Subject: Self-driving floor scrubber for station concourses

We clean the concourses of large railway stations. Night staff are hard to find, so we want an autonomous floor scrubber that washes and dries the floor by day, among passengers. We expect to take about 100 a year. It should be a middle-priced machine: sturdy, but not a showpiece.

The floors are stone and tile, often wet, with ribbed tactile paving and ramps of up to 1:12. We need a washed path of at least 500 mm, 40 litres of clean water on board with room to take the dirty water back, and 2.5 hours of work on a charge at an average draw of 900 W. Top speed is 1.1 m/s. Our chargers are 24 V and give 20 A; the robot must be full again within 8 hours.

It has to pass gates 950 mm wide and turn round in an aisle of 1.2 m. Please keep it under 1,100 mm long and 1,000 mm high, so that people see over it. Our service lifts and van ramps allow 210 kg with full tanks.

It must stop for people, and must never drive off a stair or a platform edge. The protective stop has to reach PL d of ISO 13849-1. An attendant must be able to stop it by hand, and to push it aside when it is dead. Anything that wears on the floor should be changed on site by a cleaner without tools.

The robots will be built by a small sheet-metal and welding shop with a few fitters. There is no budget for injection moulds or other hard tooling, so please plan around simple tools and bought units.

**Design reasoning**

**What the concourse asks for**

Forty litres of water is 40 kg. With 210 kg allowed, the dry robot may weigh 170. I budget 138 kg dry and 178 filled. Three cases size the machine: climbing a 1:12 ramp while scrubbing, stopping before a stair on wet tile, and bumping something too low for a scanner to see.

**Turning inside 1.2 m**

A tricycle with its fixed axle near the tail is simple, but it turns about that axle. On a machine 970 mm long with the axle 150 from the tail, the nose sweeps a radius of 820. So I put two driven wheels on a middle axle and make the body round about it. The skirt is 850 across, the screw heads bring it to 860, and the robot turns on the spot in about 1.0 m.

Brushes go ahead of the axle and the squeegee behind. One 500 mm disc would be the cheapest brush, but ahead of 200 mm wheels it reaches 100 + 500 = 600 mm from the axle. That is the whole turning radius, with nothing left for castor and bumper. Between the wheels the gearboxes leave only 440. Two 280 mm discs fit. Set side by side they would leave a dirty strip, so I stagger them by 70 mm. Their centres are then 275 apart across the path, the tracks overlap by 5 and the path is 555. Worn by 22 mm, the brushes are only 270 across and would leave a strip of 5, so the stagger must grow.

**Drives and castors**

On the ramp, 178 kg pulls back with 178 × 9.81 / 12 = 145 N. Rolling at 2 % adds 35 N. That is 180 N × 0.1 m / 2 = 9 Nm a wheel. The bought 24 V gearmotors give 14 Nm at 105 rpm, which is 1.1 m/s on a 200 mm tyre, and leave about 100 N for squeegee and brushes. Each axle runs in two 6204 bearings in a turned aluminium housing, so the gearbox carries no wheel load. The wheel hub is dished over the housing until the tyre's middle plane lies in the outer bearing.

A castor stands at each end. If both were rigid, the foot of a ramp would lift the drive wheels. The rear castor touches 246 mm behind the axle, so a 1:12 change of slope needs 246 / 12 = 20.5 mm there. I spring it with 25 mm of travel. Its two stems run in guides at the ends of 150 mm sleeves, so that a tactile rib can't jam them.

The frame is S235 tube, 40 × 40 × 2 in the rails, with laser-cut plates welded on. With 1 kN on the front castor, which touches 406 mm ahead of the axle when it has swivelled forward, each rail sees 1,000 × 406 / 2 / 3,470 mm³ = 58 MPa, against a yield of 235. The fatigue of the welds is still to be worked out.

**Scrubbing and drying**

The deck hangs on four equal links of 150 mm, so it stays level as it moves. An actuator pushes it down through a spring. The deck's estimated 18 kg and up to 110 N from the spring give about 290 N on the floor. At a friction of 0.4 and a mean radius of 0.11 m each brush needs 145 × 0.4 × 0.11 = 6.4 Nm, and its motor gives 12. The actuator lifts with 750 N against 180. It goes 45 mm up for travel and 60 to change brushes: over the last 10 mm, fingers on the frame push each brush off its hub.

A squeegee fixed to the body would miss the water in a curve. Mine swings 20 degrees each way on a pin behind the axle and is centred by springs. Its front blade spans 754 mm, 100 beyond the brushes on each side. Two small castors carry it, so suction can't flatten the blades. The second actuator raises its estimated 6 kg, 60 N, with 200 N through a rope that hangs slack in work. Two hand knobs hold it in slots open to the rear, so a snagged squeegee slips out. I estimate the slip at 360 to 540 N, to be tested. The two blades are held by 16 thumb screws, as a cleaner carries no hexagon key.

**Water over battery**

The 28 kg battery stands over the axle. The clean-water tank wraps round it as a horseshoe, and the dirty-water tank lies on top, located by four cones. A flexible bag in one shared tank would save height, but a punctured bag mixes the waters. Both tanks are rotationally moulded polyethylene: the moulds are cheaper than injection moulds, and welding sheet to these curves would cost too many hours. The vacuum motor stays on the frame, and the upper tank simply lies on its gasket.

**Stopping**

A safety scanner in the nose sweeps 130 mm above the floor. Two laser sensors beside it watch the floor 700 mm ahead of the front castor. I estimate a stop from full speed on wet tile at 500 mm, to be tested. Drop sensors guard the flanks and slow reversing.

For objects below the beam there is a sprung bumper with 20 mm of stroke. Its two buffers reach 2.5 kN each over 16 mm, so in a square bump they take 2 × ½ × 2,500 × 0.016 = 40 J. That stops 178 kg from 0.67 m/s. Full speed carries 108 J. A bumper alone would need nearly three times the stroke, which costs length and turning room, so at full speed a scanner must see these objects too, and the present one doesn't. The side force of a slanting bump goes from the bumper's stop fingers into stays on the frame, and not through the sliding rods.

Button, bumper switches, scanner and watchdogs lie in two channels, each with its own contactor. The brakes close when power goes. To push a dead robot, the attendant opens the lid and pulls one handle that releases both brakes; a switch there keeps the drives off until it is home. The handle springs home when let go: if it latched, 145 − 35 = 110 N would roll the released robot down a ramp. So one hand holds it while the other pushes.

**Skin and small pieces**

Injection moulds are ruled out, and hand-laid laminate takes labour. Front shell and lid are vacuum formed in ABS. Skirt and bumper band curve one way only, so they are cut flat and bent hot. The small odd shapes are printed in PA12. Links, pins, brush hubs and the squeegee's metal pieces are stainless or aluminium, as they work in dirty water; frame and deck are painted steel. Motors, actuators, castors, pump, sensors and battery are bought.

**Wiring, assembly and service**

The electronics sit in a closed aluminium box on rubber mounts, with a split grommet for each harness. The main leads are 16 mm², for 69 A with everything at full load; a 100 A fuse in the battery and an 80 A fuse in the box protect them. The harnesses have slack loops to deck, lid and bumper.

The fitters start with the welded frame, then add drives, deck, squeegee linkage, battery, lower tank, electronics, skirt, upper tank and lid. Shell and bumper follow, and last the brushes and the squeegee. To reach the battery, one drains the upper tank, tilts it by 18 degrees and slides it out over the skirt. That is slow, but rare.

**Check against the brief**

- Washed path 500 mm: met, 555 with new brushes; worn ones leave a strip of 5 until the stagger grows.
- Drying: to be tested in curves and on ribs, where the blades can leak.
- 40 litres: met as carried, about 41 to the brim. The outlet stands above the tank floor, so nearly 4 litres stay behind and about 37 reach the brushes. The upper tank takes about 40 to its level switch, an estimate to be tested.
- 2.5 hours: met on paper. 900 W × 2.5 h = 2,250 Wh from 24 V × 120 Ah = 2,880.
- Recharge in 8 hours: 120 Ah / 20 A = 6, to be tested with the charger's taper.
- Speed 1.1 m/s: the motors reach it on the level, but low objects keep the robot to 0.3 for now; later 0.7 down a ramp, to keep the stop short.
- Ramps of 1:12 and tactile paving: the climb takes 9 of the motors' 14 Nm, but the drag of squeegee and brushes must still be measured against the 100 N left; grip on wet tile is to be tested.
- Size: met, 860 wide of 950, 970 long of 1,100 over bumper and drain hose, 871 high of 1,000. Turning circle: met, about 1.0 m of 1.2.
- 210 kg: 178 by estimate with one tank full, to be weighed. Both full would make 218, a miss, so the upper must be drained before refilling; I ask the buyer whether that rule will do.
- Stairs and edges: to be tested on wet tile.
- Stopping for people, PL d: missed for feet under the beam, and behind the tail, where only sonars look. For the rest the scanner is rated for it; the whole chain is still to be validated.
- Stop by hand: met, by a latching button on the lid.
- Pushing it when dead: to be tested, as only one hand is free to push. Without power the deck stays down, and its brushes can drag with 290 × 0.4 = 116 N.
- Changes without tools: missed in part. Squeegee, blades and brushes come off by hand, but the side wipers are held by six screws, which need a hexagon key. Tyres and castors need tools too, and I ask the buyer whether a fitter may change those.
- Price: not costed, nor are the moulds for the tanks and the forms for shell and lid. I ask the buyer whether these count as hard tooling.

The weakest spot is a low object met at full speed. It lies under the scanner's beam and brings more energy than the buffers take. Until the robot can see such objects, it must creep at 0.3 m/s everywhere, and only where no passengers walk, as a buffer's 2.5 kN can crush a foot. A bump on one side works mainly one buffer, which takes 20 J, or √(2 × 20 / 178) = 0.47 m/s, and is still to be tested. At 0.3 the robot brings 8 J, and the pull of a ramp adds 145 N × 0.02 m = 3.

Four changes are still missing from the model that follows, and the first holds up its release:

1. Bags and feet can lie anywhere in a concourse, so fit a second safety scanner that looks down across the whole path and stops the robot short of them. Its range is to be worked out and tested on ribs and ramps, and it raises the price. The tail needs a rated sensor too, before the robot reverses among people.
2. Make the side wipers come off by hand. Thumb screws won't do there, as fingers don't fit between the screws and the frame, so another fastening has to be worked out.
3. Let the deck be raised by hand without power, so that a dead robot can be pushed.
4. Stagger the brushes by about 95 mm instead of 70, so that worn ones leave no strip.

design.py (build123d, millimetres) builds the pieces and their assembly, and ends with product, the parts list, where each made piece names the folder of its shop programs. Its other words: bodies: what moves as one, the first standing still; joins: how the copies of a body hold; joints: a tree, each at 0 in the pose drawn; stops: copies that meet at the end of a range; loops: pins that close a linkage; couples: gears, screws, belts and cables; followers: pushed along until they touch; rolls: how it runs on the floor; springs: their two ends; cables: drawn only; order: each copy with the way it comes from, and how far; show: about six seconds of the product at work; along: threaded on before the wire is fixed; bends: pressed aside as the other moves; carries: the load of its use; yearly: how many are made in a year; spec: the ratings, loads, sizes and flows of such a product; drives: what moves each axis; tools: tool points with their payload; harnesses: wires and cables with their ends, holds and runs, cut to length. Part 1 of 6:

FILE: design.py
"""Autonomous floor scrubber for station concourses. The origin lies on the floor under the drive axle; the nose points to -y, the robot's left is +x."""

from functools import cache
from math import acos, asin, atan2, cos, degrees, hypot, radians, sin, sqrt, tan

from build123d import *


SIDES = (1, -1)  # left, right
LEAD_IN = 0.5  # chamfer on shaft ends and bores
CLEAR = {3: 3.4, 4: 4.5, 5: 5.5, 6: 6.6, 8: 9}  # ISO 273 clearance holes

# ---- Skin
NOSE_Y, NOSE_R, TAIL_R, WALL = -50, 419, 425, 5  # the tail is round about the axle
CROWN_Z, CROWN_R, SHOULDER_R = 812, 1400, 170
SEAM_Y, SEAM_GAP = -65, 4  # between front shell and lid
LID_Z = 625  # rim of the lid
SKIRT_Y, SKIRT_LEG_Y = -135, -8  # the skirt laps over shell and band, and reaches down beside the wheels
EDGE_Z, BAND_Z, SLOT_Z, SHELL_Z = 24, 40, 104, 143  # lower edges of rubber edge, band, scanner slot and shell
TAIL_Z = 165  # lower edge of the skirt behind its legs, clear of the raised squeegee as it swings
BAND_Y, BAND_R, BAND_ARC = -70, 414, 82  # at the nose the band leads the shell by 15, more than a bump at creeping speed takes; the rest of its stroke is for what lies below the scanner
SONAR_STEP, SONAR_Z, LOW_SONAR_Z = 25.5, 510, 180
SONAR_D, SONAR_HOLE = 32, 24.5
SONAR_L, SONAR_THREAD, SONAR_NUT = 23, 15, (24, 30, 4)  # a nut holds each, as the formed wall runs from 3 on the flanks to 10 at the nose
DISH_D, DISH, LOW_DISH = 38, (4, 20, 12, 12), (8, 45, 10, 4)  # depth, slope, blends at rim and floor
LOW_SONAR_TILT = 10  # upward, away from the floor's echo
NOSE_PLUG_Z, NOSE_PLUG_D, NOSE_PLUG_HOLE = 616, 16, 12
TAIL_SONAR_ANGLES, TAIL_SONAR_Z = (114, 158, 202, 246), 550
LAMP_ANGLE, LAMP_Z, LAMP_WINDOW = 53, 575, (50, 60, 10)
LAMP_DEPTH, LAMP_RIM = 22, 5
LAMP_OPENING = (LAMP_WINDOW[0] + 2 * LAMP_RIM, LAMP_WINDOW[1] + 2 * LAMP_RIM, LAMP_WINDOW[2] + LAMP_RIM)
POD_ANGLE, POD_RISE, POD_WIDTH, POD_Z, POD_SLOPE, POD_FLANK = 49, 18, 76, 75, 35, 60
POD_ROOM, POD_EYE_D, POD_EYE_AT = (70, 37, 13), 5, (-11, 20)  # the drop sensor's signal lamp shows through the eye
TRIM_ANGLES = (-32, -16, 0, 16, 32)  # screws above and below the slot
BAND_SCREW_ANGLES = (-72, *TRIM_ANGLES, 72)
SHELL_SCREW_Z, BAND_SCREW_Z = 164, 76
FLANK_ANGLE, FLANK_SCREW_Z = 60, 275
SKIN_WASHER = (18, 6.4, 1.6)  # spreads a screw's load on the plastic
TAIL_BRACKET_ANGLES, STAY_Y, STAY_SCREW_Z = (118, 143, 217, 242), -28, 585
BEACON_AT, BEACON_D, BEACON_Z, BEACON_H = (0, -165), 70, 833, 24
CAMERA_AT, CAMERA_BOX, CAMERA_Z, CAMERA_D = (86, -160), (74, 44), 834, 36
BEACON_FIXINGS, CAMERA_FIXINGS = ((-22, 0), (22, 0)), ((-26, -10), (-26, 10), (26, -10))
CABLE_WAY, NUT_WELL, NUT_SEAT = 20, 26, 5  # under beacon and camera
HANDLE_ANGLE, HANDLE_RADIUS, HANDLE_SPAN, HANDLE_RISE, HANDLE_BAR = 24, 386, 92, 56, 20
STOP_ANGLE, STOP_RADIUS, STOP_FLAT = 208, 352, 4
STOP_HOLE, STOP_TRAVEL = 22.3, 5  # IEC 60947-5-1
SCREEN_RADIUS, SCREEN_FLAT, SCREEN_SHIFT, SCREEN_WINDOW, SCREEN_STUDS = 315, 18, 20, (164, 104, 5), (180, 70)
FITTING_Z, LOCK_ANGLE, KEY_ANGLE, CHARGE_ANGLE = 595, 180, 222, 236  # lid lock, main switch and charge socket
LOCK_DEPTH, LOCK_SQUARE, HOOK_T, KEEPER_RISE, KEEPER_D = 20.2, 7.5, 3, 45, 12

# ---- Welded frame
TUBE, MAST_TUBE, TUBE_WALL, TUBE_R, WELD_GAP = 40, 30, 2, 4, 0.3
FRAME_Z, PLATE_T, PLATE_R = 210, 3, 400
TUBE_Z, PLATE_Z = FRAME_Z + TUBE / 2, FRAME_Z + TUBE
FLOOR_Z = PLATE_Z + PLATE_T  # tanks and battery stand here
RAIL_X, RAIL_Y = 290, (-300, 240)
RAIL_INNER = RAIL_X - TUBE / 2
MIDDLE_MEMBER_Y, BAY_X = -70, 215
MAST_X, MAST_Y, MAST_BAR_Z = 240, -285, (445, 620)
MAST_TOP = MAST_BAR_Z[1] + MAST_TUBE / 2
CHEEK_X, CHEEK_T, CHEEK_FRONT = 46, 5, -388
NOSE_PLATE_Z = 180
SCANNER, SCANNER_Y, SCANNER_Z, SCANNER_HOLES, SCANNER_FEET = (80, 95), -411, 205, 60, 126  # its beam sweeps 130 above the floor
HOOP_T, BRACKET_T, STAY_T = 5, 4, 6
STRIP_R, HOOP_R = NOSE_R - WALL - HOOP_T, BAND_R - WALL - HOOP_T

# ---- Step sensors: they look down through the slot at the floor 700 ahead of the front castor; on wet tile the robot stops in 500 from 1.1 m/s, and in 410 from 0.7 m/s, its speed down a 1:12 ramp
STEP_ANGLE, STEP_R, STEP_Z, STEP_TILT = 20, 385, 146, 12
STEP_W, STEP_SCREWS = 12, ((-3, -4), (22.4, -4))  # from the middle of the window

# ---- Drive wheels
TRACK, WHEEL_D, WHEEL_W, RIM_D, TYRE_BORE = 620, 200, 50, 170, 170.2  # the tyre is bonded to the rim
AXLE_Z, MOTOR_OFFSET = WHEEL_D / 2, 90
WHEEL_PLATE_T, HOUSING_PCD, HOUSING_PILOT = 6, 76, 56
DRIVE_X = RAIL_INNER - WHEEL_PLATE_T  # the wheel plate laps the inner face of its rail
HOUSING_X, AXLE_X = DRIVE_X + 2, DRIVE_X - 40
HOUSING = [(55.8, 4), (94, 8), (60, 47)]  # turned steps: diameter, length
HOUSING_BORE = [(46.98, 14), (41, 23), (46.98, 22)]  # N7 seats of two 6204 bearings and a 25 x 47 x 7 seal
BEARING_X = (HOUSING_X, HOUSING_X + 37)
WHEEL_MOTOR_X = (220, 100, 68)  # outer ends of motor, brake and encoder
AXLE = [(19.97, 40), (20.01, 53), (25, 10), (19.97, 29)]
AXLE_GROOVE = (19, 40.7, 1.3)  # DIN 471 circlip: diameter, start, width
AXLE_KEYS = (20, 118)
KEY, KEY_L, KEY_SEAT, KEYWAY_TO = 6, 20, 6.5, 12.8  # DIN 6885 on a 20 mm shaft
WHEEL_HUB, WHEEL_HUB_BORE = [(RIM_D, WHEEL_W), (RIM_D + 8, 3), (44, 19)], [(154, 42), (20, 30)]
END_WASHER, END_THREAD = (30, 8.4, 3), 20

# ---- Brake release: one Bowden cable draws the levers of both brakes together; its handle stands under the lid and springs home when let go, and a switch keeps both stop channels open until it is home
TRUNNION_D, TRUNNION_Z, LEVER_L, LEVER_T, LEVER_SWING = 6, 16, 62, 4, 10
LEVER_X, LEVER_Z = WHEEL_MOTOR_X[1] - TRUNNION_Z, AXLE_Z + MOTOR_OFFSET
RELEASE_TRAVEL = round(2 * LEVER_L * radians(LEVER_SWING))
RELEASE_AT, RELEASE_TAIL, STAY_HEAD = (406, 0), 44, 12
INTERLOCK_Y, INTERLOCK_TRAVEL, TONGUE_Z = 21, 5, 9  # from the handle's seat; the contacts open after 2

# ---- Castors
FRONT_CASTOR_Y, REAR_CASTOR_Y = -380, 220
CASTOR_H, CASTOR_D, CASTOR_TRAIL, CASTOR_HOLES = 100, 75, 26, (61.5, 51.5)
SHOE = (2 * CHEEK_X, 76, 8)
SHOE_TOP = CASTOR_H + SHOE[2]
STEM_X, CASTOR_TRAVEL, GUIDE_HOLE = 24, (0, 25), 22  # the foot of a 1:12 ramp takes 20.5 of the travel
CASTOR_SLEEVE, SLEEVE_Z = (28, GUIDE_HOLE, 150), FRAME_Z - 4  # its two guides stand so far apart that a rib in the floor can't jam the stem
CASTOR_STEM = [(22, 69), (15.6, 183)]
CASTOR_GUIDE, CASTOR_GUIDE_BORE = [(36, 4), (GUIDE_HOLE + 0.08, 20)], [(16, 24)]
CASTOR_SPRING = dict(wire=3.2, outer=35, active_coils=11, free_length=130, fitted_length=94, ends="closed")  # 185 N in all keep the nose down against the brushes, and leave the weight on the drive wheels

# ---- Links, pins and lift actuators
LINK_L, LINK_W, LINK_T = 150, 24, 6
TURNBUCKLE_L = 70
PIN_D, BUSH_D, SIDE_PLAY = 10, 12, 0.2
CLIP_GROOVE, CLIP_WIDTH = 8, 1.05  # DIN 6799
LONG_PIN, LONG_PIN_GROOVES = [(9.93, 115)], (2.95, 111)
SHORT_PIN, SHORT_PIN_GROOVES = [(16, 3), (9.93, 15.5)], (14.5,)
EYE_PIN, EYE_PIN_GROOVES = [(16, 3), (9.93, 34.5)], (33.5,)
ACTUATOR_SHUT, ACTUATOR_STROKE, EYE_W = 200, 100, 30

# ---- Brush deck
DECK_Y, BRUSH_GAP, BRUSH_STAGGER, BRUSH_D = -190, 284, 70, 280
BRUSH_X = sqrt(BRUSH_GAP**2 - BRUSH_STAGGER**2) / 2
BRUSHES = [(s * BRUSH_X, DECK_Y + s * BRUSH_STAGGER / 2) for s in SIDES]
DECK_Z, DECK_T, DECK_R, DECK_LIFT, DECK_FLOAT = 66, 4, 136, 60, 15
DECK_RAISED, DECK_DROP = 45, 30  # its height for travel; its reach under the height of new brushes, for 22 of wear and the foot of a ramp
DECK_TOP = DECK_Z + DECK_T
DECK_PIVOT_Y, DECK_PIVOT_Z = -282, (152, 222)  # on the frame
DECK_SLOPE = degrees(asin(DECK_LIFT / 2 / LINK_L))
DECK_PIN_Y = DECK_PIVOT_Y + LINK_L * cos(radians(DECK_SLOPE))
DECK_PIN_Z = [z - DECK_LIFT / 2 for z in DECK_PIVOT_Z]
BRUSH_PCD, BRUSH_PILOT = 80, 50
BRISTLE_H, BLOCK_H, HUB_Z, HUB_HEX = 35, 20, 36, 47.6  # hub and end screw lie within the block
BRUSH_HUB, BRUSH_HUB_BORE, RING_GROOVE = [(40, 9), (56, 10), (62, 5), (40, 5)], [(31, 8), (20, 21)], (35.4, 2, 2.6)  # the ring sinks into its groove as a brush passes
HUB_SEAT_Z = HUB_Z + BRUSH_HUB_BORE[0][1]
RING_WIRE = 2.5
WIPER_X, WIPER_Y, WIPER_L, WIPER_SCREW_Z, WIPER_PITCH = 283, -181, 138, 90, 50
TEE_AT, JET_R, JET_ANGLES, JET_D, JET_PORT_Z = (15, -255), 62, (-125, -20), 3, 7  # a jet over each brush
WATER_GROOVE, WATER_HOLES = (52, 73, 10), (136, 6, 8)  # radii and floor of the brush's catch groove; circle, number and size of its holes
BRIDGE_Z, BRIDGE_HOLE, PLUNGER_Z, PLUNGER_PIN_Z = 100, 18, 86, 183
PLUNGER, PLUNGER_RELIEF, PLUNGER_SLOT = [(8, 14), (9.93, 41), (18, 24), (EYE_W, 30)], (6.2, 11, 3), (12.4, 24)
PLUNGER_GUIDE, PLUNGER_GUIDE_BORE = [(BRIDGE_HOLE + 0.08, 4.5), (32, 2), (20, 19)], [(10.2, 25.5)]  # the spring bears on its flange
DECK_SPRING = dict(wire=2.5, outer=28, active_coils=6, free_length=75, fitted_length=58, ends="closed")
DECK_ANCHOR_Z = PLUNGER_PIN_Z + ACTUATOR_SHUT + DECK_LIFT

# ---- Brush change: over the last 10 of the deck's lift two fingers on the frame push each brush off its hub; it is drawn out under the tail, where the squeegee was
EJECT_Z, EJECT_X, EJECT_REACH, EJECT_W, EJECT_HOLE = BRISTLE_H + BLOCK_H + DECK_LIFT - 10, 60, (7, 78), 14, 24
EJECT_ROOTS = (MIDDLE_MEMBER_Y - TUBE / 2, RAIL_Y[0])

# ---- Squeegee
SWING_Y, SWING, SQUEEGEE_LIFT = 100, 20, 50
SQUEEGEE_Y, SQUEEGEE_R, SQUEEGEE_ARC = 330, 700, 34  # middle line of the frame; half its angle
SQUEEGEE_W, SQUEEGEE_H, SQUEEGEE_Z = 45, 25, 28
SQUEEGEE_TOP = SQUEEGEE_Z + SQUEEGEE_H
BLADE_T, CLAMP_T, BLADE_SCREW_Z, BLADE_THREAD, STUB_HOLE = 3, 2, 40, 13, 36
CLAMP_Z, CLAMP_EDGE_R = (SQUEEGEE_Z - 3, SQUEEGEE_TOP - 3), 0.5
FRONT_CLAMP_OFFSET, REAR_CLAMP_OFFSET = -SQUEEGEE_W / 2 - BLADE_T - CLAMP_T, SQUEEGEE_W / 2 + BLADE_T
BLADE_SCREW_ANGLES, BLADE_NOTCH_ANGLES = (-31, -22, -13, -4, 4, 13, 22, 31), (-26, -17, -8, 8, 17, 26)
ROLLER_ANGLE, KNOB_ANGLE, END_SEAL_ANGLE, END_SEAL_T = 33, 6, 32, 6
ROLLER, ROLLER_BORE = [(20, 3), (70, 26.6)], [(10.2, 29.6)]
SUPPORT_ANGLE, SUPPORT_REACH, SUPPORT_SCREW_X = 18, 68, 16  # two castors carry weight and suction; their threaded stems set how far the blades bend
SUPPORT_H, SUPPORT_D, SUPPORT_TRAIL, SUPPORT_STUD = 46, 35, 12, 25
STUB, STUB_BORE = [(STUB_HOLE + 0.09, 15), (38, 40)], [(32, 55)]  # for 38 mm hose
YOKE_X, YOKE_Z, YOKE_T, YOKE_PLATE_T, YOKE_EDGE, YOKE_BACK, YOKE_PEG_Y = 125, 165, 4, 8, 40, 80, 50
KNOB_SPRING = (25, 12.2, 5)  # each knob seats on a sleeve, and its disc springs press with 450 N: the squeegee slips at 360 to 540 N
KNOB_SLEEVE, KNOB_STUD = (12, 8.4, YOKE_T + KNOB_SPRING[2]), 25
CARRIER_FRONT, CARRIER_EAR, CARRIER_PIN_Y, CARRIER_PIN_Z = 289, 46, 303, (80, 125)
CARRIER_SLOPE = degrees(asin(SQUEEGEE_LIFT / 2 / LINK_L))
YOKE_PIN_Y = CARRIER_PIN_Y - LINK_L * cos(radians(CARRIER_SLOPE))
YOKE_PIN_Z = [z + SQUEEGEE_LIFT / 2 for z in CARRIER_PIN_Z]
SWING_PIN, SWING_PIN_Z, SWING_PIN_HOLE = [(19.93, 43.5), (30, 4.5), (19.8, TUBE - 0.5)], 162, 20  # welded through both walls of the swing member
YOKE_BOSS, YOKE_BOSS_BORE, YOKE_BOSS_Z = [(35.8, 9.25), (40, 30.75)], [(23, 40)], 163.75
SWING_STOP_D, SWING_STOP_Z = 20, (YOKE_Z - 2, PLATE_Z - 0.5)  # welded through both walls of the swing member
SWING_STOP_X = (YOKE_EDGE - SWING_STOP_D / 2) / sin(radians(SWING))
PEG_D, PEG_X, SPRING_Z, FRAME_PEG_Z, YOKE_PEG_Z = 12, 85, (181, 195), (176, FRAME_Z), (YOKE_Z - 2, 202)
SPRING_REACH = REAR_CASTOR_Y - SWING_Y - YOKE_PEG_Y
SWING_SPRING = dict(wire=1.4, outer=12, active_coils=36, free_length=72, fitted_length=round(hypot(PEG_X, SPRING_REACH) - PEG_D, 1), ends="hooks")
HOIST_Y, HOIST_Z, HOIST_CLIP_Z, ROPE_EYE_Z = 278, 455, 310, 75
HOIST_LEAD, HOIST_LEAD_HOLE = (-45, 274), 24

# ---- Tanks and plumbing
TANK_WALL, TANK_EDGE = 5, 15
ROOF_RIB_Y, FLOOR_RIB_X, FLOOR_RIB_Y = -72, (-195, -65, 65, 195), (-110, 150)  # the floor's ribs run toward the sump
SOLUTION_R, SOLUTION_Y, SOLUTION_H, BAY_Y, NOTCH_X, NOTCH_Y = 395, (-150, 300), 250, 128, (-135, 72), 190
RECOVERY_FRONT, RECOVERY_SIZE, RECOVERY_CORNERS = -245, (620, 535, 152), (70, 200)  # 40 l up to its level switch
RECOVERY_Z = FLOOR_Z + SOLUTION_H
RECOVERY_TOP = RECOVERY_Z + RECOVERY_SIZE[2]
RECOVERY_BACK = RECOVERY_FRONT + RECOVERY_SIZE[1]
DOME_X, DOME_Y, DOME_H, DOME_CORNERS, DOME_FOOT = 235, (10, 240), 87, (45, 85), 8  # holds inlet and float well above the water
DOME_TOP = RECOVERY_TOP + DOME_H
TANK_TIP = 18  # with the lid open, the tank's rear is raised so far, and it slides out over the skirt
TANK_PEGS, TANK_PEG = [(s * 262, y) for s in SIDES for y in (-95, 100)], (56, 8, 32)
TANK_BOLTS = [(s * x, y) for s in SIDES for x, y in ((350, -80), (200, 264))]
INSERT_D, OUTLET_D, DRAIN_D, LEVEL_D, VENT_D = 18, 16, 25, 20, 4
STAY_D, TANK_STAYS = 30, [(0, -135), (-130, -135), (130, -25), (-130, -25)]  # prop roof against floor under the vacuum
FILL_AT, FILL_D = (346, 30), 50
HATCH_INSET, COVER_INSET, COVER_T, SPIGOT_T = 30, 12, 8, 6  # from the dome's wall
FILL_THREAD, FILL_RELIEF, FILL_NECK_H, LEVEL_BOSS_H = (42, 2), (39, 15, 3), 10, 7
FILL_CAP = [(FILL_THREAD[0], 18), (58, 4), (36, 18)]
GASKET_T, GASKET_SQUEEZE = 3, 0.8
VACUUM_AT, VACUUM_PCD, VACUUM_BODY, FAN_H, EXHAUST_AT = (158, -188), 168, 90, 61, (84, 0)  # the motor stays on the frame; the tank lies on its gasket
PIPE_D, PIPE_WALL, PIPE_BEND_R, DUCT_Z, DUCT_END = 50, 3, 35, 695, DOME_Y[0] + 20
STANDPIPE_L, DUCT_L = DUCT_Z - PIPE_BEND_R - RECOVERY_Z, DUCT_END - VACUUM_AT[1] - PIPE_BEND_R
EXHAUST_WAY, EXHAUST_X, EXHAUST_Z, EXHAUST_R, EXHAUST_HOLDER_Z = (352, -203), 368, (382, 305, 215), 45, 150  # the damp air leaves under the skirt's edge, outside the left wheel
HOSE_D, HOSE_OUT, ELBOW_R, ELBOW_LEG, ELBOW_BORE, ELBOW_HOLE, CUFF_L = 38, 44, 30, 90, 32, 40, 30
ELBOW_REACH = SQUEEGEE_Y - RECOVERY_BACK
INLET_Z, SUMP_AT, SUMP = 699, (-90, 228), (80, 8, 40)  # the drain leaves the floor at its lowest point
DRAIN_X, DRAIN_Z, CUFF_Y = SUMP_AT[0], RECOVERY_Z - SUMP[1] - ELBOW_REACH, SUMP_AT[1] + ELBOW_LEG - CUFF_L
DRAIN_Y, DRAIN_BEND_R, DRAIN_LOOP_Z, DRAIN_END_Z = 462, 60, 343, 700  # the hose hangs outside the skirt, with its end above the water
DRAIN_WAY, HOLDER_Z, HOLDER_REACH = 52, 590, hypot(DRAIN_X, DRAIN_Y) - TAIL_R
BOWL_THREAD, BOWL_D, BOWL_Z = (24, 1.5), 28, (-4, -14, -85)
FLOAT_D, FLOAT_RISE, FLOAT_REACH, CAGE_D, SEAT_D, SEAT_Z = 50, 45, 98, 70, 40, 23  # from the duct's end; the air draws the ball shut 34 above the level switch
FLOAT_Z = SEAT_Z - sqrt(FLOAT_D**2 - SEAT_D**2) / 2 - FLOAT_RISE
BASKET, BASKET_TOP, BASKET_WALL, SPOUT_L = (110, 80, 70), 30, 2, 12
CAGE_GROOVE = (PIPE_D - 1.6, DUCT_L - 6.5, 2.2)
SNAP_L, SNAP_W, SNAP_T, SNAP_SLIT, SNAP_BARB = 8, 8, 1, 1, 0.4  # basket and float cage each hold by two spring tongues, and pull off by hand
PAD_GAP, PAD_T = 3.5, 5  # foam under the vacuum motor and the battery strap is squeezed by 30 %
OUTLET_AT, SOLUTION_DRAIN_AT = (-345, 283), (345, 120)  # x and z on the tank's front; x and y under it
PUMP_AT, PUMP_FEET = (-288, -218), ((-32, -40), (32, 40))
PUMP_SCREWS = [(PUMP_AT[0] + x, PUMP_AT[1] + y) for x, y in PUMP_FEET]
VALVE_REACH = 22
LOW_LEVEL_AT, HIGH_LEVEL_AT = (290, 290), (-70, -28)  # x and z; x and y in the roof, where a ramp hardly changes the level

# ---- Battery
BATTERY, BATTERY_Y, TRAY_T, STRAP_X = (360, 200, 215), 20, 2, 200
BATTERY_TOP = FLOOR_Z + TRAY_T + BATTERY[2]

# ---- Bumper mounts: the hoop swivels on a pin in each rod's fork, so that either side gives by itself. The switches open within the first 4 of its stroke;
# over the last 16 two buffers take 40 J, a square bump at 0.67 m/s. Until a scanner sees low objects too, the robot creeps at 0.3 m/s everywhere
HOOP_Z, HOOP_ARC, BUMPER_TRAVEL = (55, 100), 74, 20
WEB_W, WEB_R = 40, 389  # a crescent behind the hoop: its width at the nose, its inner radius
BUFFER, BUFFER_GAP = (25, 9.5, 44), 4
ROD_X, ROD_Z, SWITCH_X = 345, 84, 368
SWITCH_L, SWITCH_NOSE, SWITCH_HOLE = 27, 11, 12.4
SWITCH_GAP = 1.5  # ahead of the plunger, so that the stop finger ends the stroke before the switch does, also when one side gives alone
HANGER_X, HANGER_Y, HANGER_Z, HANGER_T = (RAIL_INNER + TUBE, 381), (-180, -108), (56, 170), 6
BUMPER_ROD, FORK_SLOT, ROD_WASHER = [(20, 30), (9.93, 123)], (HANGER_T + 0.2, 24), (20, 10.5, 2)
ROD_Y = HANGER_Y[0] - 1 - BUFFER_GAP - BUFFER[2] - BUMPER_ROD[0][1]  # front end of the fork
ROD_GROOVE = HANGER_Y[0] + HANGER_T - ROD_Y
LUG_Y, LUG_FLOAT, BUMPER_PIN_Y, BUMPER_PIN_D = ROD_Y + FORK_SLOT[1] - 2, 6, ROD_Y + 10, 6
PRONG_Y, PRONG_W, PRONG_R, PRONG_PLAY, PRONG_LAP = HANGER_Y[0] - BUMPER_TRAVEL, 9, 3, 1, 5  # each stop finger straddles a hanger's stay, which takes the side force of a slanting bump
BUMPER_SPRING = dict(wire=1.5, outer=16, active_coils=12, free_length=80, fitted_length=57, ends="closed")
DROP_SCREWS, DROP_LEAD, DROP_WAY = ((-7, 21), (-7, 31)), (7, 26), 13  # from the middle of the sensor's lower edge
WEB_WAY, WEB_WAY_AT = 18, 19  # the lead of a front sensor rises through a grommet in the web
REAR_DROP_AT = (104, 372, 195)

# ---- Lid hinge
HINGE_Y, HINGE_Z, ARM_X, LID_OPEN = -115, 776, 108, 60
HINGE_PLATE, HINGE_BOLTS, BAR_SLEEVE = (300, 28, 10), (-135, -95, 95, 135), (10, 1.5)
POST_Z = MAST_TOP + HINGE_PLATE[2]
POST_X, POST_T = ARM_X + LINK_T + 1 + SIDE_PLAY, 6
HINGE_PIN, HINGE_PIN_GROOVES = [(16, 3), (9.93, 17.5)], (16.5,)
LOCATOR_AT, LOCATOR, LOCATOR_PLAY = (130, 372), (14, 14, 22), 0.4  # a tongue under the left handle drops into a fork on the skirt, which takes the side force of steering
NECK_R, NECK_W, NECK_FROM = 72, 16, -44
ARM_SCREWS = [(-10, 780), (80, 780)]
CRANK_R, CRANK_ANGLE, STRUT_L, STRUT_OPEN, STRUT_Z = 55, -135, 185, 182, 715
LID_STOP_ANGLE = LID_OPEN + degrees(asin((NECK_W + 10) / 2 / CRANK_R))  # an M6 cap head meets the crank
CRANK_SHUT, CRANK_OPEN, LID_STOP = [(HINGE_Y + CRANK_R * cos(radians(CRANK_ANGLE + a)), HINGE_Z + CRANK_R * sin(radians(CRANK_ANGLE + a))) for a in (0, LID_OPEN, LID_STOP_ANGLE)]
STRUT_Y = CRANK_OPEN[0] - sqrt(STRUT_OPEN**2 - (CRANK_OPEN[1] - STRUT_Z) ** 2)
STRUT_SHUT = hypot(CRANK_SHUT[0] - STRUT_Y, CRANK_SHUT[1] - STRUT_Z)

# ---- Electronics box, shut all round; its aluminium walls shed the 60 W inside at 27 K. Seen from the front: x and z of each middle
BOX, BOX_Z, BOX_T, MOUNT_L, MOUNT_X, ACCESS_D = (400, 380, 75), 455, 2, 20, 188, 12
BOX_BACK = MAST_Y - MAST_TUBE / 2 - MOUNT_L
PANEL_Y = BOX_BACK - BOX_T
BOX_MOUNTS = [(s * MOUNT_X, z) for s in SIDES for z in MAST_BAR_Z]
BOX_RIM, RIM_GASKET = BOX[2] - 2 * BOX_T, 8
COVER_POSTS = [(s * MOUNT_X, z) for s in SIDES for z in (285, 420, 595)] + [(-45, 277), (20, 633)]
BOARD_T, BOARD_RISE, BOARD_INSET = 1.6, 8, 5
CONTROL_AT, CONTROL_SIZE = (0, 570), (200, 110)
DRIVER_AT, DRIVER_SIZE = (68, 345), (210, 125)
BOARD_STUDS, BOARD_STUD_H = {"X1": (84, 46), "X2": (-84, 46)}, 4
POWER_AT, POWER_PITCH = (-96, 462), 68  # fuse block and two contactors stand in a row
UNITS = {  # middle, distance between its two screws
    "Fuse block-1": (POWER_AT, 68),
    "Contactor-1": ((POWER_AT[0] + POWER_PITCH, POWER_AT[1]), 68),
    "Contactor-2": ((POWER_AT[0] + 2 * POWER_PITCH, POWER_AT[1]), 68),
    "Wheel driver-1": ((-115, 345), 122),
    "Computer-1": ((142, 500), 132),
    "Converter-1": ((-142, 575), 72),
}
ENTRY_AT, ENTRY_D = (-160, 484), 20
STUD_RISE, STUD_PITCH, BUSBAR_T, LUG_T = 42, 28, 2, 1

# ---- Sockets of the two boards: family, and nets from pin 1
BUS = ["+24V", "GND", "CAN_H", "CAN_L"]
SONAR_BUS = ["+12V", "LIN", "GND"]
WHEEL_STOP = ["+24V_BRAKE", "BACK_OFF"]
CLIFF = {name: ["+24V_S", "TEST", "GND", name] for name in ("STEP_1", "STEP_2", "DROP_1", "DROP_2", "DROP_3", "DROP_4")}  # in the order of an M8 socket's pins
CONTROL_SOCKETS = {
    "J1": ("Micro-Fit", [None, "STOP_A3", "COIL_A", "+24V_S", "STOP_B3", "COIL_B", "MIRROR", None]),
    "J2": ("Micro-Fit", [*BUS, *WHEEL_STOP, "+24V", "PILOT", "RUN", None]),
    "J3": ("Micro-Fit", ["+24V", "GND", "PC_12V", "PC_0V"]),
    "J4": ("JST XH", ["PC_12V_F", "PC_0V", "CAN_H", "CAN_L"]),
    "J5": ("JST XH", [*SONAR_BUS, "+24V_S", "LAMP_L", "LAMP_R", "BEACON"]),
    "J6": ("JST XH", ["+24V_S", "GND", "CAN_H", "CAN_L", "STOP_A0", "STOP_A1", "STOP_B0", "STOP_B1"]),
    "J7": ("JST XH", ["+24V_S", "GND", "LID", "+5V", "GND", "LEVEL_HIGH"]),
    "J8": ("JST XH", SONAR_BUS),
    "J9": ("Micro-Fit", ["STOP_A2", "STOP_A3", "STOP_B2", "STOP_B3", *CLIFF["DROP_1"], *CLIFF["STEP_1"], "+5V", "GND", "LEVEL_LOW", "+24V_S", "GND", "FIELD_A", "FIELD_B", "ZONE_A", "ZONE_B", None]),
    "J10": ("Micro-Fit", ["STOP_A1", "STOP_A2", "STOP_B1", "STOP_B2", *CLIFF["DROP_2"], *CLIFF["STEP_2"], *CLIFF["DROP_3"], *CLIFF["DROP_4"]]),
    "J11": ("JST XH", ["STOP_A", "STOP_A0", "STOP_B", "STOP_B0", None]),
}
CLEANING_SOCKETS = {
    "X1": ("stud M5", ["VM"]),
    "X2": ("stud M5", ["GND"]),
    "J1": ("XT60", ["GND", "VM_WHEELS"]),
    "J2": ("XT60", ["BRUSH_R", "VM_BRUSH_R"]),
    "J3": ("XT60", ["BRUSH_L", "VM_BRUSH_L"]),
    "J4": ("XT60", ["VACUUM", "VM_VACUUM"]),
    "J5": ("Micro-Fit", [*BUS, *WHEEL_STOP]),
    "J6": ("JST XH", ["+24V_WHEELS", *BUS[1:], *WHEEL_STOP]),
    "J7": ("Micro-Fit", ["DECK_A", "DECK_B", "+5V", "GND", "DECK_HALL", None]),
    "J8": ("Micro-Fit", ["HOIST_A", "HOIST_B", "+5V", "GND", "HOIST_HALL", None, None, None]),
    "J9": ("JST XH", ["VM_WATER", "PUMP", "VM_WATER", "VALVE", None]),
}

BASE = (Align.CENTER, Align.CENTER, Align.MIN)
HANGING = (Align.CENTER, Align.CENTER, Align.MAX)
UP, DOWN, FRONT, BACK, LEFT, RIGHT = (0, 0, 1), (0, 0, -1), (0, -1, 0), (0, 1, 0), (1, 0, 0), (-1, 0, 0)

# ---- Sockets and leads of the bought units: kind, mouth, way out and way along the pins
POCKETS = {"JST PH 2": (6.2, 4.9, 4.7), "JST PH 3": (8.2, 4.9, 4.7), "JST PH 4": (10.2, 4.9, 4.7), "JST XH 4": (12.7, 6.1, 5.2), "JST XH 6": (17.7, 6.1, 5.2), "Micro-Fit 2x2": (7.3, 7.3, 6.2), "Micro-Fit 2x3": (10.3, 7.3, 6.2),
           "XT60": (14.2, 6.8, 8.2), "RJ45": (11.9, 6.9, 13.2), "USB-A": (12.5, 5.1, 12.2), "M8 4": (8, 7.2)}
TERMINALS = {
    "Wheel motor": [("lead", (38, 0, 112), LEFT, UP)],
    "Wheel brake": [("lead", (36, 0, 16), LEFT, UP)],
    "Wheel encoder": [("lead", (24, 0, 11), LEFT, UP)],
    "Brush motor": [("lead", (48, 0, 119), LEFT, BACK)],
    "Vacuum motor": [("XT60", (-14, -22, -125), DOWN, LEFT)],
    "Actuator": [("lead", (0, 44, -112), DOWN, LEFT)],
    "Pump": [("lead", (0, -26, 125), FRONT, LEFT)],
    "Water valve": [("lead", (-8, 30, 14), UP, LEFT), ("fitting", (0, 0, 28), UP, LEFT)],
    "Water tee": [("fitting", (0, 0, 24), UP, LEFT), *[("fitting", (s * 15, 0, JET_PORT_Z), (s, 0, 0), BACK) for s in SIDES]],
    "Water jet": [("fitting", (18, 0, JET_PORT_Z), LEFT, BACK)],
    "Charge socket": [("lead", (0, 4, -24), DOWN, LEFT), ("JST PH 2", (0, -5, -24), DOWN, LEFT)],
    "Main switch": [("Micro-Fit 2x2", (0, 0, -28), DOWN, LEFT)],
    "Battery": [("XT60", (-20, -100, 185), FRONT, LEFT), ("lead", (-110, -100, 160), FRONT, LEFT)],
    "Fuse block": [("spade 6.3", (14, 20, STUD_RISE - 4), UP, LEFT)],
    "Contactor": [("JST XH 4", (0, 21, STUD_RISE - 4), UP, LEFT)],
    "Converter": [("Micro-Fit 2x2", (18, 29, 13), BACK, LEFT)],
    "Computer": [("JST XH 4", (-36, -5, 30), RIGHT, BACK), ("RJ45", (22, -59, 36), FRONT, LEFT), ("USB-A", (14, 59, 25), BACK, LEFT)],
    "Wheel driver": [*[(kind, (x, -40, 22), UP, LEFT) for kind, x in (("XT60", 47), ("XT60", 14), ("Micro-Fit 2x3", -5), ("XT60", -47), ("Micro-Fit 2x3", -28))], ("JST XH 6", (54, 0, 22), UP, BACK)],
    "Scanner": [("lead", (0, 5, 0), UP, LEFT), ("lead", (0, -5, 0), UP, LEFT)],
    "Sonar": [("JST PH 3", (0, -10.2, 4 - SONAR_L), FRONT, LEFT)],
    "Drop sensor": [("M8 4", (*DROP_LEAD, 0), DOWN, LEFT)],
    "Step sensor": [("M8 4", (0, 6, -20), DOWN, LEFT)],
    **dict.fromkeys(("Bumper switch", "Release switch"), [("M8 4", (13, 0, 6 - SWITCH_L), LEFT, BACK)]),
    "Lid switch": [("M8 4", (0, 0, 30), UP, LEFT)],
    "Level switch": [("M8 4", (0, 0, 8), UP, LEFT)],
    "Flank lamp": [("JST PH 2", (0, 0, -10), DOWN, LEFT)],
    "Beacon": [("JST PH 2", (0, 0, -10), DOWN, LEFT)],
    "Camera": [("JST PH 4", (0, 0, -10), DOWN, LEFT)],
    "Stop body": [("JST XH 4", (-7.5, 0, -36), RIGHT, BACK)],
    "Touchscreen": [("Micro-Fit 2x2", (60, 0, -24), DOWN, LEFT)],
}
TIE_MOUNT = (19, 4.3)

# Each harness leaves the box through a split grommet that closes on it: wall, place along the wall, height over the back wall, grommet
ENTRIES = {
    "lid": (UP, -135, 40, "Small"), "shell": (UP, 110, 40, "Fine"), "camera": (UP, 156, 25, "Fine"),
    "top sensors": (RIGHT, 572, 34, "Medium"), "tail": (RIGHT, 546, 34, "Thin"), "right loom": (RIGHT, 520, 30, "Large"), "key": (RIGHT, 620, 34, "Small"), "pump": (RIGHT, 372, 34, "Fine"),
    "release": (LEFT, 620, 34, "Fine"), "left loom": (LEFT, 574, 34, "Large"), "data": (LEFT, 382, 34, "Fine"), "deck": (LEFT, 352, 34, "Small"), "hoist": (LEFT, 312, 34, "Small"),
    **{name: (DOWN, x, 57, "Medium" if "wheel" in name else "Large") for name, x in (("right wheel", -152), ("right brush", 18), ("left brush", 62), ("vacuum", 106), ("left wheel", 150))},
}
GROMMETS = {"Thin grommet": 2.5, "Fine grommet": 3.5, "Small grommet": 4.5, "Medium grommet": 7, "Large grommet": 9}  # bores


# ================================================================ Places


def aim(point, z_dir, x_dir=None):
    """A place at point whose z axis runs along z_dir."""
    return Plane(origin=point, x_dir=x_dir, z_dir=z_dir).location


def along(place, distance):
    return place * Pos(0, 0, distance)


def flipped(place):
    return place * Rot(180, 0, 0)


def on_drum(angle, z, radius=NOSE_R, centre=NOSE_Y):
    """On an upright drum, angle degrees from the nose toward +x: z points outward, y up."""
    return Pos(0, centre, 0) * Rot(0, 0, angle) * Pos(0, -radius, z) * Rot(90, 0, 0)


def on_band(angle, z):
    return on_drum(angle, z, BAND_R, BAND_Y)


def shoulder(radius):
    """Centre of the shoulder's arc, and the slope at which it meets the crown."""
    r = radius - SHOULDER_R
    slope = asin(r / (CROWN_R - SHOULDER_R))
    return r, CROWN_Z - CROWN_R + (CROWN_R - SHOULDER_R) * cos(slope), slope


def on_crown(x, y):
    """On the front shell's crown, z pointing outward."""
    out = Vector(x, y - NOSE_Y, sqrt(CROWN_R**2 - x**2 - (y - NOSE_Y) ** 2))
    return aim(Vector(0, NOSE_Y, CROWN_Z - CROWN_R) + out, out)


def on_lid(angle, radius):
    """On the round tail of the lid, z pointing outward."""
    r, z, slope = shoulder(TAIL_R)
    r, z, arc = (0, CROWN_Z - CROWN_R, CROWN_R) if radius < CROWN_R * sin(slope) else (r, z, SHOULDER_R)
    return Rot(0, 0, angle) * Pos(0, -r, z) * Rot(degrees(asin((radius - r) / arc)), 0, 0) * Pos(0, 0, arc)


def on_squeegee(angle, z, offset=0):
    """On the squeegee's arc, offset behind its middle line, z pointing rearward."""
    return on_drum(180 - angle, z, SQUEEGEE_R + offset, SQUEEGEE_Y - SQUEEGEE_R)


def on_panel(at, rise=0):
    """On the back wall of the electronics box, z pointing forward, y up."""
    return aim((at[0], PANEL_Y - rise, at[1]), FRONT, LEFT)


def on_box_wall(out, at, rise):
    """On the outside of a side wall of the electronics box, z pointing outward."""
    x, z = (at, BOX_Z + out[2] * BOX[1] / 2) if out[2] else (out[0] * (BOX[0] / 2 + BOX_T), at)
    return aim((x, PANEL_Y - rise, z), out, BACK)


def bolt_circle(pcd, count=4, start=45):
    return [(pcd / 2 * cos(radians(start + k * 360 / count)), pcd / 2 * sin(radians(start + k * 360 / count))) for k in range(count)]


def corners(width, height):
    return [(a * width / 2, b * height / 2) for a in SIDES for b in SIDES]


def board_holes(size):
    width, height = (side - 2 * BOARD_INSET for side in size)
    ends = [(s * width / 2, -12) for s in SIDES] if size == DRIVER_SIZE else []
    return corners(width, height) + [(0, s * height / 2) for s in SIDES] + ends


HIGH_SONARS = [on_drum(s * k * SONAR_STEP, SONAR_Z, NOSE_R - DISH[0]) for s in SIDES for k in (0.5, 1.5, 2.5)]
LOW_SONARS = [on_drum(s * 1.5 * SONAR_STEP, LOW_SONAR_Z, NOSE_R - LOW_DISH[0]) * Rot(-LOW_SONAR_TILT, 0, 0) for s in SIDES]
FRONT_SONARS = [*HIGH_SONARS[:3], LOW_SONARS[0], *HIGH_SONARS[3:], LOW_SONARS[1]]
NOSE_PLUG = on_drum(0, NOSE_PLUG_Z)
TAIL_SONARS = [on_drum(a, TAIL_SONAR_Z, TAIL_R, 0) for a in TAIL_SONAR_ANGLES]
LAMPS = [on_drum(s * LAMP_ANGLE, LAMP_Z) for s in SIDES]
SHELL_SCREWS = [on_drum(a, SHELL_SCREW_Z) for a in TRIM_ANGLES]
BAND_SCREWS = [on_band(a, BAND_SCREW_Z) for a in BAND_SCREW_ANGLES]
FLANK_SCREWS = [on_drum(s * FLANK_ANGLE, FLANK_SCREW_Z) for s in SIDES]
TAIL_SCREWS = [on_drum(a, FLANK_SCREW_Z, TAIL_R, 0) for a in TAIL_BRACKET_ANGLES]
STAY_SCREWS = [on_drum(s * 90, z, TAIL_R, STAY_Y) for z in (FLANK_SCREW_Z, STAY_SCREW_Z) for s in SIDES]
BEACON_SCREWS = [on_crown(BEACON_AT[0] + x, BEACON_AT[1] + y) for x, y in BEACON_FIXINGS]
CAMERA_SCREWS = [on_crown(CAMERA_AT[0] + x, CAMERA_AT[1] + y) for x, y in CAMERA_FIXINGS]
HANDLE_FEET = [on_lid(180 + s * degrees(asin(HANDLE_SPAN / 2 / HANDLE_RADIUS)), HANDLE_RADIUS) for s in SIDES]
HANDLE_SCREWS = [Rot(0, 0, s * HANDLE_ANGLE) * foot for s in SIDES for foot in HANDLE_FEET]
SCREEN = on_lid(180, SCREEN_RADIUS) * Pos(0, SCREEN_SHIFT, -SCREEN_FLAT)
STOP = along(on_lid(STOP_ANGLE, STOP_RADIUS), -STOP_FLAT)
SKIRT_FITTINGS = LOCK, MAIN_SWITCH, CHARGE_SOCKET = [on_drum(a, FITTING_Z, TAIL_R, 0) for a in (LOCK_ANGLE, KEY_ANGLE, CHARGE_ANGLE)]
PODS = [on_band(s * POD_ANGLE, BAND_Z) for s in SIDES]
FRONT_DROPS = [along(pod, -WALL) for pod in PODS]
WEB_WAYS = [Pos((sensor * Pos(DROP_LEAD[0], -BAND_Z, -WEB_WAY_AT)).position) for sensor in FRONT_DROPS]
STEP_BRACKETS = [on_drum(s * STEP_ANGLE, STEP_Z, STEP_R) for s in SIDES]
STEP_AIM = Rot(STEP_TILT, 0, 0)
STEP_HOLES = [aim((-STEP_W / 2, *p), RIGHT) for p in STEP_SCREWS]
DRAIN_EXIT = on_drum(180 - degrees(asin(DRAIN_X / TAIL_R)), DRAIN_Z, TAIL_R, 0)
HOSE_HOLDER = on_drum(180 + degrees(atan2(DRAIN_X, DRAIN_Y)), HOLDER_Z, TAIL_R, 0)
JETS = [Pos(*at, DECK_TOP) * Rot(0, 0, a) * Pos(JET_R, 0) for at, a in zip(BRUSHES, JET_ANGLES)]
EJECTORS = [[Pos(s * (BRUSH_X + k * EJECT_X), EJECT_ROOTS[s == k]) * Rot(0, 0, 90 - 90 * s * k) for s in SIDES] for k in (-1, 1)]  # short fingers, then long arms
SUPPORT_ARMS = [on_squeegee(s * SUPPORT_ANGLE, SQUEEGEE_TOP) * Rot(-90, 0, 0) for s in SIDES]
SUPPORT_HOLES = [arm * Pos(s * SUPPORT_SCREW_X, 0) for arm in SUPPORT_ARMS for s in SIDES]
REAR_DROPS = [aim((s * REAR_DROP_AT[0], *REAR_DROP_AT[1:]), BACK, RIGHT) for s in SIDES]
BOX_ENTRIES = {name: on_box_wall(*entry[:3]) for name, entry in ENTRIES.items()}
UNIT_SCREWS = [(x, z + s * span / 2) for (x, z), span in UNITS.values() for s in SIDES]
BOARD_SCREWS = [(at[0] + x, at[1] + z) for at, size in ((CONTROL_AT, CONTROL_SIZE), (DRIVER_AT, DRIVER_SIZE)) for x, z in board_holes(size)]
ELBOW_HOLES = [aim((0, DOME_Y[1], INLET_Z - RECOVERY_Z), BACK, DOWN), aim((*SUMP_AT, -SUMP[1]), DOWN, BACK)]
BLADE_HOLES = [on_squeegee(a, BLADE_SCREW_Z, s * SQUEEGEE_W / 2) * Rot(90 - 90 * s, 0, 0) for s in SIDES for a in BLADE_SCREW_ANGLES]
LEVEL_BOSSES = [aim((LOW_LEVEL_AT[0], SOLUTION_Y[0], LOW_LEVEL_AT[1]), FRONT, UP), Pos(*HIGH_LEVEL_AT, RECOVERY_TOP)]
DUCT_HOLE = aim((VACUUM_AT[0], DOME_Y[0], DUCT_Z - RECOVERY_Z), FRONT, LEFT)
EXHAUST_HOLDER = aim((EXHAUST_X, HANGER_Y[1], EXHAUST_HOLDER_Z), BACK, RIGHT)
EXHAUST_END = (EXHAUST_X, HANGER_Y[1] + HOLDER_REACH)
VACUUM_LUGS = bolt_circle(VACUUM_PCD, 3, 90)


# ================================================================ Features that many pieces share


def drill(d, places, depth=40):
    """Holes along the z axis of each place, depth / 2 to both sides."""
    with Locations(*places):
        Cylinder(d / 2, depth, mode=Mode.SUBTRACT)


def blind_thread(d, pitch, length, places):
    """Tapped blind holes that run along -z of each place, drilled three pitches deeper."""
    drill(d, places, 2 * length)
    drill(round(d - pitch, 1), places, 2 * (length + 3 * pitch))


def groove(d, start, width):
    with Locations((0, 0, start)):
        add(tube(d + 20, d, width), mode=Mode.SUBTRACT)


def keyway():
    Box(KEYWAY_TO, KEY, 400, align=(Align.MIN, Align.CENTER, Align.CENTER), mode=Mode.SUBTRACT)


def block(x, y, z, mode=Mode.ADD):
    """A box between two values on each axis."""
    with Locations((sum(x) / 2, sum(y) / 2, sum(z) / 2)):
        Box(abs(x[1] - x[0]), abs(y[1] - y[0]), abs(z[1] - z[0]), mode=mode)


def boss(d, z0, z1, at=(0, 0), mode=Mode.ADD):
    with Locations((*at, min(z0, z1))):
        Cylinder(d / 2, abs(z1 - z0), align=BASE, mode=mode)


def outline(points):
    """A polygon; a third number rounds that corner."""
    with BuildSketch() as shape:
        with BuildLine():
            Polyline([p[:2] for p in points], close=True)
        make_face()
        for x, y, radius in (p for p in points if len(p) == 3):
            fillet(shape.vertices().sort_by_distance((x, y, 0))[0], radius)
    face = shape.face()
    return face if face.normal_at().Z > 0 else -face


def folded(points, t):
    """Section of a sheet that is bent square along this middle line, with an inside radius of 1.25 t."""
    line = [Vector(p) for p in points]
    ways = [(b - a).normalized() for a, b in zip(line, line[1:])]
    normals = [Vector(-w.Y, w.X) * (t / 2) for w in ways]
    rim = []
    for side in SIDES:
        bends = [(*tuple(p + (normals[k] + normals[k + 1]) * side)[:2], 1.75 * t - side * ways[k].cross(ways[k + 1]).Z * t / 2) for k, p in enumerate(line[1:-1])]
        rim += [tuple(line[0] + normals[0] * side)[:2], *bends, tuple(line[-1] + normals[-1] * side)[:2]][::side]
    return outline(rim)


def contour(steps, inside=False):
    """Radius and height along turned steps, with a lead-in at both ends and on outer shoulders."""
    points, z = [], 0
    for k, (d, length) in enumerate(steps):
        r, edge = d / 2, LEAD_IN if inside else -LEAD_IN
        low = k == 0 or not inside and d > steps[k - 1][0] + 2
        high = k == len(steps) - 1 or not inside and d > steps[k + 1][0] + 2
        points += [(r + edge, z), (r, z + LEAD_IN)] if low else [(r, z)]
        z += length
        points += [(r, z - LEAD_IN), (r + edge, z)] if high else [(r, z)]
    return points


def length_of(steps):
    return sum(length for _, length in steps)

def revolved(points):
    with BuildPart() as part:
        with BuildSketch(Plane.XZ):
            add(outline(points))
        revolve(axis=Axis.Z)
    return part.part


def turned(steps, bore=None):
    return revolved(contour(steps) + (contour(bore, True)[::-1] if bore else [(0, length_of(steps)), (0, 0)]))


@cache
def tube(outer, bore, length):
    return revolved([(bore / 2, 0), (outer / 2, 0), (outer / 2, length), (bore / 2, length)])


def rolled(radius, t, z, arc, centre, middle=0):
    """An upright strip from radius to radius + t, arc degrees to each side of the drum angle middle."""
    with BuildPart() as strip:
        with BuildSketch(Plane(Pos(0, centre, 0) * Rot(0, 0, middle - arc - 90) * Rot(90, 0, 0))):
            add(outline([(radius, z[0]), (radius + t, z[0]), (radius + t, z[1]), (radius, z[1])]))
        revolve(axis=Axis((0, centre, 0), UP), revolution_arc=2 * arc)
    return strip.part


def side_plate(points, t, holes=()):
    """A flat plate from x = 0 to t, drawn in y and z; holes are (diameter, y, z)."""
    with BuildPart() as plate:
        with BuildSketch(Plane.YZ):
            add(outline(points))
            for d, y, z in holes:
                with Locations((y, z)):
                    Circle(d / 2, mode=Mode.SUBTRACT)
        extrude(amount=t)
    return plate.part


def square_tube(size, length):
    """Along x, about its middle."""
    with BuildPart() as bar:
        with BuildSketch(Plane.YZ):
            RectangleRounded(size, size, TUBE_R)
            RectangleRounded(size - 2 * TUBE_WALL, size - 2 * TUBE_WALL, TUBE_R - TUBE_WALL, mode=Mode.SUBTRACT)
        extrude(amount=length / 2, both=True)
    return bar.part


def clip_pin(steps, grooves):
    with BuildPart() as pin:
        add(turned(steps))
        for start in grooves:
            groove(CLIP_GROOVE, start, CLIP_WIDTH)
    return pin.part


def coil(spring):
    return tube(spring["outer"], spring["outer"] - 2 * spring["wire"], spring["fitted_length"])


# ================================================================ Skin


def half_section(radius, inset, bottom):
    """Wall, shoulder and crown, from the axis outward."""
    r, z, slope = shoulder(radius)
    blend = (r + (SHOULDER_R - inset) * sin(slope), z + (SHOULDER_R - inset) * cos(slope))
    with BuildSketch() as section:
        with BuildLine():
            Polyline((0, CROWN_Z - inset), (0, bottom), (radius - inset, bottom), (radius - inset, z))
            TangentArc((radius - inset, z), blend, tangent=(0, 1))
            TangentArc((0, CROWN_Z - inset), blend, tangent=(1, 0))
        make_face()
    return section.sketch


def half_drum(radius, inset, bottom, centre, way):
    """The half of a drum that lies ahead of (way -1) or behind (way 1) its axis."""
    with BuildPart() as drum:
        with BuildSketch(Plane((0, centre, 0), (way, 0, 0), (0, -way, 0))):
            add(half_section(radius, inset, bottom))
        revolve(axis=Axis((0, centre, 0), UP), revolution_arc=180)
    return drum.part


@cache
def nose_body(inset, bottom):
    """The front of the robot with its sonar dishes, inset from the skin."""
    with BuildPart() as nose:
        add(half_drum(NOSE_R, inset, bottom, NOSE_Y, -1))
        for sonars, (depth, slope, rim_blend, floor_blend) in ((HIGH_SONARS, DISH), (LOW_SONARS, LOW_DISH)):
            floor, row = DISH_D / 2 + inset * tan(radians(slope / 2)), [sonars[0].position.Z - s * DISH_D for s in SIDES]
            with Locations(*[along(sonar, -inset) for sonar in sonars]):
                Cone(floor, floor + 2 * depth / tan(radians(slope)), 2 * depth, align=BASE, mode=Mode.SUBTRACT)
            wall = nose.faces().filter_by(GeomType.CYLINDER).sort_by(SortBy.AREA)[-1]
            fillet(wall.inner_wires().edges().filter_by_position(Axis.Z, *row), rim_blend - inset)
            fillet(nose.edges().filter_by(GeomType.CIRCLE).filter_by(lambda edge: abs(edge.radius - floor) < 0.01), floor_blend + inset)
    return nose.part


@cache
def tail_body(inset, bottom):
    """The rear of the robot with the flats for touchscreen and stop button, inset from the skin."""
    with BuildPart() as tail:
        with BuildSketch(Plane.XZ):
            add(half_section(TAIL_R, inset, bottom))
            mirror(about=Plane.YZ)
        extrude(amount=-NOSE_Y, dir=FRONT)
        add(half_drum(TAIL_R, inset, bottom, 0, 1))
        add(half_drum(TAIL_R, inset, bottom, NOSE_Y, -1))
        for flat in (SCREEN, STOP):
            split(bisect_by=Plane(along(flat, -inset)), keep=Keep.BOTTOM)
    return tail.part


@cache
def make_front_shell():
    with BuildPart() as shell:
        add(nose_body(0, SHELL_Z))
        add(nose_body(WALL, 0), mode=Mode.SUBTRACT)
        split(bisect_by=Plane((0, SEAM_Y, 0), z_dir=FRONT))
        drill(SONAR_HOLE, FRONT_SONARS)
        with BuildSketch(*[Plane(lamp) for lamp in LAMPS]):
            RectangleRounded(*LAMP_OPENING)
        extrude(amount=3 * WALL, both=True, mode=Mode.SUBTRACT)
        drill(NOSE_PLUG_HOLE, [NOSE_PLUG])
        drill(CLEAR[4], SHELL_SCREWS + BEACON_SCREWS + CAMERA_SCREWS)
        drill(CLEAR[6], FLANK_SCREWS)
        drill(CABLE_WAY, [on_crown(*BEACON_AT), on_crown(*CAMERA_AT)])
    return shell.part


@cache
def make_service_lid():
    with BuildPart() as lid:
        add(tail_body(0, LID_Z - 30))
        add(tail_body(WALL, LID_Z - 40), mode=Mode.SUBTRACT)
        split(bisect_by=Plane.XY.offset(LID_Z))
        split(bisect_by=Plane((0, SEAM_Y + SEAM_GAP, 0), z_dir=BACK))
        with BuildSketch(Plane(SCREEN)):
            RectangleRounded(*SCREEN_WINDOW)
        extrude(amount=3 * WALL, both=True, mode=Mode.SUBTRACT)
        drill(CLEAR[4], [SCREEN * Pos(*p) for p in corners(*SCREEN_STUDS)])
        drill(CLEAR[5], HANDLE_SCREWS)
        drill(STOP_HOLE, [STOP])
    return lid.part


@cache
def make_rear_skirt():
    lap = degrees(acos((NOSE_Y - SKIRT_Y) / TAIL_R))
    with BuildPart() as skirt:
        with BuildSketch(Plane.XY.offset(BAND_Z)):
            with Locations((0, NOSE_Y / 2)):
                SlotCenterToCenter(-NOSE_Y, 2 * TAIL_R, rotation=90)
                SlotCenterToCenter(-NOSE_Y, 2 * (TAIL_R - WALL), rotation=90, mode=Mode.SUBTRACT)
            add(outline([(0, NOSE_Y), *[tuple(on_drum(a, 0, 2 * TAIL_R).position)[:2] for a in (-lap, 0, lap)]]), mode=Mode.SUBTRACT)
        extrude(amount=LID_Z - BAND_Z - 0.1)  # less the paint on both rims
        block((-500, 500), (SKIRT_LEG_Y, 500), (0, TAIL_Z), Mode.SUBTRACT)  # room for the squeegee
        drill(SONAR_HOLE, TAIL_SONARS)
        drill(CLEAR[6], [*TAIL_SCREWS, *STAY_SCREWS, HOSE_HOLDER])
        drill(DRAIN_WAY, [DRAIN_EXIT])
        drill(STOP_HOLE, SKIRT_FITTINGS)
    return skirt.part


@cache
def make_bumper_band():
    with BuildPart() as band:
        add(rolled(BAND_R - WALL, WALL, (BAND_Z, SLOT_Z), BAND_ARC, BAND_Y))
        for s in SIDES:  # a notch behind each pod
            add(rolled(HOOP_R, 3 * WALL, (0, BAND_Z + POD_ROOM[1]), degrees(POD_ROOM[0] / 2 / BAND_R), BAND_Y, s * POD_ANGLE), mode=Mode.SUBTRACT)
        drill(CLEAR[4], BAND_SCREWS)
    return band.part
